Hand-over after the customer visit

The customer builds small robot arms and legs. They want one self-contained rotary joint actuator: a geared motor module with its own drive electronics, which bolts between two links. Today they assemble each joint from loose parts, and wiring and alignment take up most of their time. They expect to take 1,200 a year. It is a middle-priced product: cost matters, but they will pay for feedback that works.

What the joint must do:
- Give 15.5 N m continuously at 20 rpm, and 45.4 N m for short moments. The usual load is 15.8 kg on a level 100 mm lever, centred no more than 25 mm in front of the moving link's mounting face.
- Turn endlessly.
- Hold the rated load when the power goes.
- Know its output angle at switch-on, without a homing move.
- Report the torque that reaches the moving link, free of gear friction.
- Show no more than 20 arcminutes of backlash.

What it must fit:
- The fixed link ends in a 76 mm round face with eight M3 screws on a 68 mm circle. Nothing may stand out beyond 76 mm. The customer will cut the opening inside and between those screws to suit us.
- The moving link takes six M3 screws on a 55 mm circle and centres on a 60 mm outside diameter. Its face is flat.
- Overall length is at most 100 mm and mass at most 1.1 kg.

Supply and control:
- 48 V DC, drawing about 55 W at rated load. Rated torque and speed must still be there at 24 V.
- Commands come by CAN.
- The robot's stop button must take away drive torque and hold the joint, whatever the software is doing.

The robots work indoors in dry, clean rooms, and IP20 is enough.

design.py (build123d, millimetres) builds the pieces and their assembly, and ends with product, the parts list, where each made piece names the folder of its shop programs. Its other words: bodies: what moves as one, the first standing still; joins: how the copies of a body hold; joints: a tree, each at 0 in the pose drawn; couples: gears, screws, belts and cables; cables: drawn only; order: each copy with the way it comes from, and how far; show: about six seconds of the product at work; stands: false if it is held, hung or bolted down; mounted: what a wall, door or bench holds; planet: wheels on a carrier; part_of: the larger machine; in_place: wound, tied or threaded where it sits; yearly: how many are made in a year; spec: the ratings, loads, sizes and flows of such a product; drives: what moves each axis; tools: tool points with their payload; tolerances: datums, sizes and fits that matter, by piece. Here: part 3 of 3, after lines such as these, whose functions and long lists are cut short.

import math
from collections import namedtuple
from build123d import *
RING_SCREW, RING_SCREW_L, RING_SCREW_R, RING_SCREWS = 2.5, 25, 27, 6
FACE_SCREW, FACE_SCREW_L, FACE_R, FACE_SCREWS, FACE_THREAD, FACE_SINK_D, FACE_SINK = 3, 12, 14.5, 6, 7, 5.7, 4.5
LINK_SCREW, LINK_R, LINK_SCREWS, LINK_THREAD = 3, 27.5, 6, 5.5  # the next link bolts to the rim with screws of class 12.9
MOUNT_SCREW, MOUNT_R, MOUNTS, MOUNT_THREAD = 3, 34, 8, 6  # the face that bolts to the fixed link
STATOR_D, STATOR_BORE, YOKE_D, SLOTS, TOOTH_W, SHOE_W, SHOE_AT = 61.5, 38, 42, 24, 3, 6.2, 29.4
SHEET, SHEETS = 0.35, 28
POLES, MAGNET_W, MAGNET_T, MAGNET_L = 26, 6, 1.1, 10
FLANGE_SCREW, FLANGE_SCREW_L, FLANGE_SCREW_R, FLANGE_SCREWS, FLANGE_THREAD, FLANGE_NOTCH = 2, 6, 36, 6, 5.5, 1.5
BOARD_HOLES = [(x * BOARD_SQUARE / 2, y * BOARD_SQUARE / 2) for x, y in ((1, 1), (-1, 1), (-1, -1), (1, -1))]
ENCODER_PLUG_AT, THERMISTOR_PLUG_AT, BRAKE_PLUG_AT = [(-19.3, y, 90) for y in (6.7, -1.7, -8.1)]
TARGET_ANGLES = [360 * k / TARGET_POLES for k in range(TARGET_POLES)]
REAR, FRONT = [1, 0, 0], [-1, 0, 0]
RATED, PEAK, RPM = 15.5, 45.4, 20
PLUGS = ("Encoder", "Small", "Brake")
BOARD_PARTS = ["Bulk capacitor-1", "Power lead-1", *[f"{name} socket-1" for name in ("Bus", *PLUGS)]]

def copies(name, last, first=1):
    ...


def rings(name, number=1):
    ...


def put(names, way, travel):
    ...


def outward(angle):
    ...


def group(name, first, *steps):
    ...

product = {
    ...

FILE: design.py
    # Before a carrier is closed, its teeth, shims and planet bearings are packed with gear grease (lithium complex EP, NLGI 1): 0.6 g in the first
    # stage and 2.5 g in the second. The sealed bearings keep it in, and a dab of it holds the spring washer in its seat.
    # The brake is held open with 24 V on its plug while the flange goes on, and the output is rocked until the square has found the disc.
    "order": [
        {"put": ["Motor shell-1"]},
        *[group(f"first planet {k}", f"First planet-{k}", put(f"First bush-{k}", FRONT, 10)) for k in (1, 2, 3)],
        *[group(f"second planet {k}", f"Second planet-{k}", put(f"Needle cage-{k}", FRONT, 10)) for k in (1, 2, 3)],
        group("second sun", "First carrier-1", put("Second sun-1", FRONT, 15), put(rings("Carrier bearing", 1), FRONT, 35)),
        group("first ring", "First ring-1", put("Ring key-1", REAR, 10)),
        group("first reducer", "First carrier back-1",
              put(copies("First pin", 3), FRONT, 10), put(rings("Carrier bearing", 2), REAR, 10), put("@first ring", FRONT, 15),
              put(copies("First shim", 6, 4), FRONT, 15), *[put(f"@first planet {k}", FRONT, 15) for k in (1, 2, 3)], put(copies("First shim", 3), FRONT, 10),
              put("@second sun", FRONT, 15), put(copies("First carrier screw", 3), FRONT, 15)),
        put("@first reducer", REAR, 50),
        group("stator", "Lamination-1", *[put(name, REAR, 5) for name in copies("Lamination", SHEETS, 2)], {"put": ["Core insulation-1"], "in_place": "poured"},
              {"put": copies("Coil", SLOTS), "in_place": "wound"}, put("Thermistor-1", FRONT, 5)),
        put("@stator", REAR, 25),
        put(copies("Ring dowel", 2), FRONT, 10),
        group("output shaft", "Output shaft-1", *[put(f"Encoder segment-{k}", outward(a), 5) for k, a in enumerate(TARGET_ANGLES, 1)],  # north and south in turn
              put(rings("Main bearing", 1), REAR, 20), put(rings("Pilot bearing"), FRONT, 10)),
        group("second reducer", "Second carrier-1",
              put(copies("Second pin", 3), FRONT, 10), put(rings("Main bearing", 2), FRONT, 20), put("Second ring-1", FRONT, 15),
              put(copies("Second shim", 6, 4), FRONT, 15), *[put(f"@second planet {k}", FRONT, 15) for k in (1, 2, 3)], put(copies("Second shim", 3), FRONT, 10),
              put("Main shim-1", FRONT, 10), put("@output shaft", FRONT, 15), put(copies("Second carrier screw", 3), REAR, 15)),
        put("@second reducer", FRONT, 30),
        group("output encoder", "Encoder board-1", put("Brush block-1", FRONT, 5)),
        group("output shell", "Output shell-1", put("@output encoder", FRONT, 10), put(copies("Encoder screw", 2), FRONT, 10)),
        put("@output shell", FRONT, 25),
        put(copies("Shell screw", RING_SCREWS), FRONT, 35),
        put("Track shield-1", FRONT, 5),
        group("rotor shaft", "Sun shaft-1", put(rings("Front bearing"), REAR, 25)),
        group("rotor", "Rotor plate-1", put("Rotor rim-1", FRONT, 10),
              *[put(f"Rotor magnet-{k + 1}", outward(180 + k * 360 / POLES), 5) for k in range(POLES)],  # held by their broad faces
              put("@rotor shaft", FRONT, 35), put("Brake hub-1", REAR, 15), put("Encoder magnet-1", REAR, 5)),
        put("Spring washer-1", REAR, 10),
        put("@rotor", REAR, 25),
        put(copies("Lead guard", 2), REAR, 25),
        group("rear flange", "Rear flange-1", put(rings("Rear bearing"), FRONT, 20), put(["Brake body-1", "Brake disc-1"], FRONT, 20),
              put(copies("Brake screw", 3), REAR, 10), put("Gap pad-1", REAR, 5)),
        put("@rear flange", REAR, 25),
        put(copies("Flange screw", FLANGE_SCREWS), REAR, 25),
        group("driver", "Driver board-1", put(BOARD_PARTS, REAR, 5), {"put": ["Lead tie-1"], "in_place": "wound"}),
        put("@driver", REAR, 10),
        put(copies("Standoff", len(BOARD_HOLES)), REAR, 15),
        put([f"{name} plug-1" for name in PLUGS], outward(90 + ENCODER_PLUG_AT[2]), 4),
        put("Driver cover-1", REAR, 15),
        put(copies("Cover screw", len(BOARD_HOLES)), REAR, 15),
        put(copies("Sensor dowel", 3), FRONT, 10),
        group("torque sensor", "Torque sensor-1", put(copies("Strain gauge", 4), FRONT, 5), put("Track disc-1", REAR, 5), put("Amplifier board-1", FRONT, 12),
              put("Sensor cover-1", FRONT, 5)),
        put("@torque sensor", FRONT, 10),
        put(copies("Sensor screw", FACE_SCREWS), FRONT, 20),
    ],
    "show": [
        {"move": {"output": 90}, "seconds": 1.2},
        {"move": {"output": -90}, "seconds": 1.8},
        {"move": {"output": 270}, "seconds": 3, "steady": True},
    ],
    "spec": {
        "grams": 950,
        "volts": 48, "watts": 55,
        "ip": 20,  # the cover's window is open round the bus socket and the power lead
        "mates": [["Motor shell-1", f"PCD {2 * MOUNT_R}"], ["Torque sensor-1", f"PCD {2 * LINK_R:g}"]],
        "loads": [{"joint": "output", "newton_metres": PEAK}],
    },
}
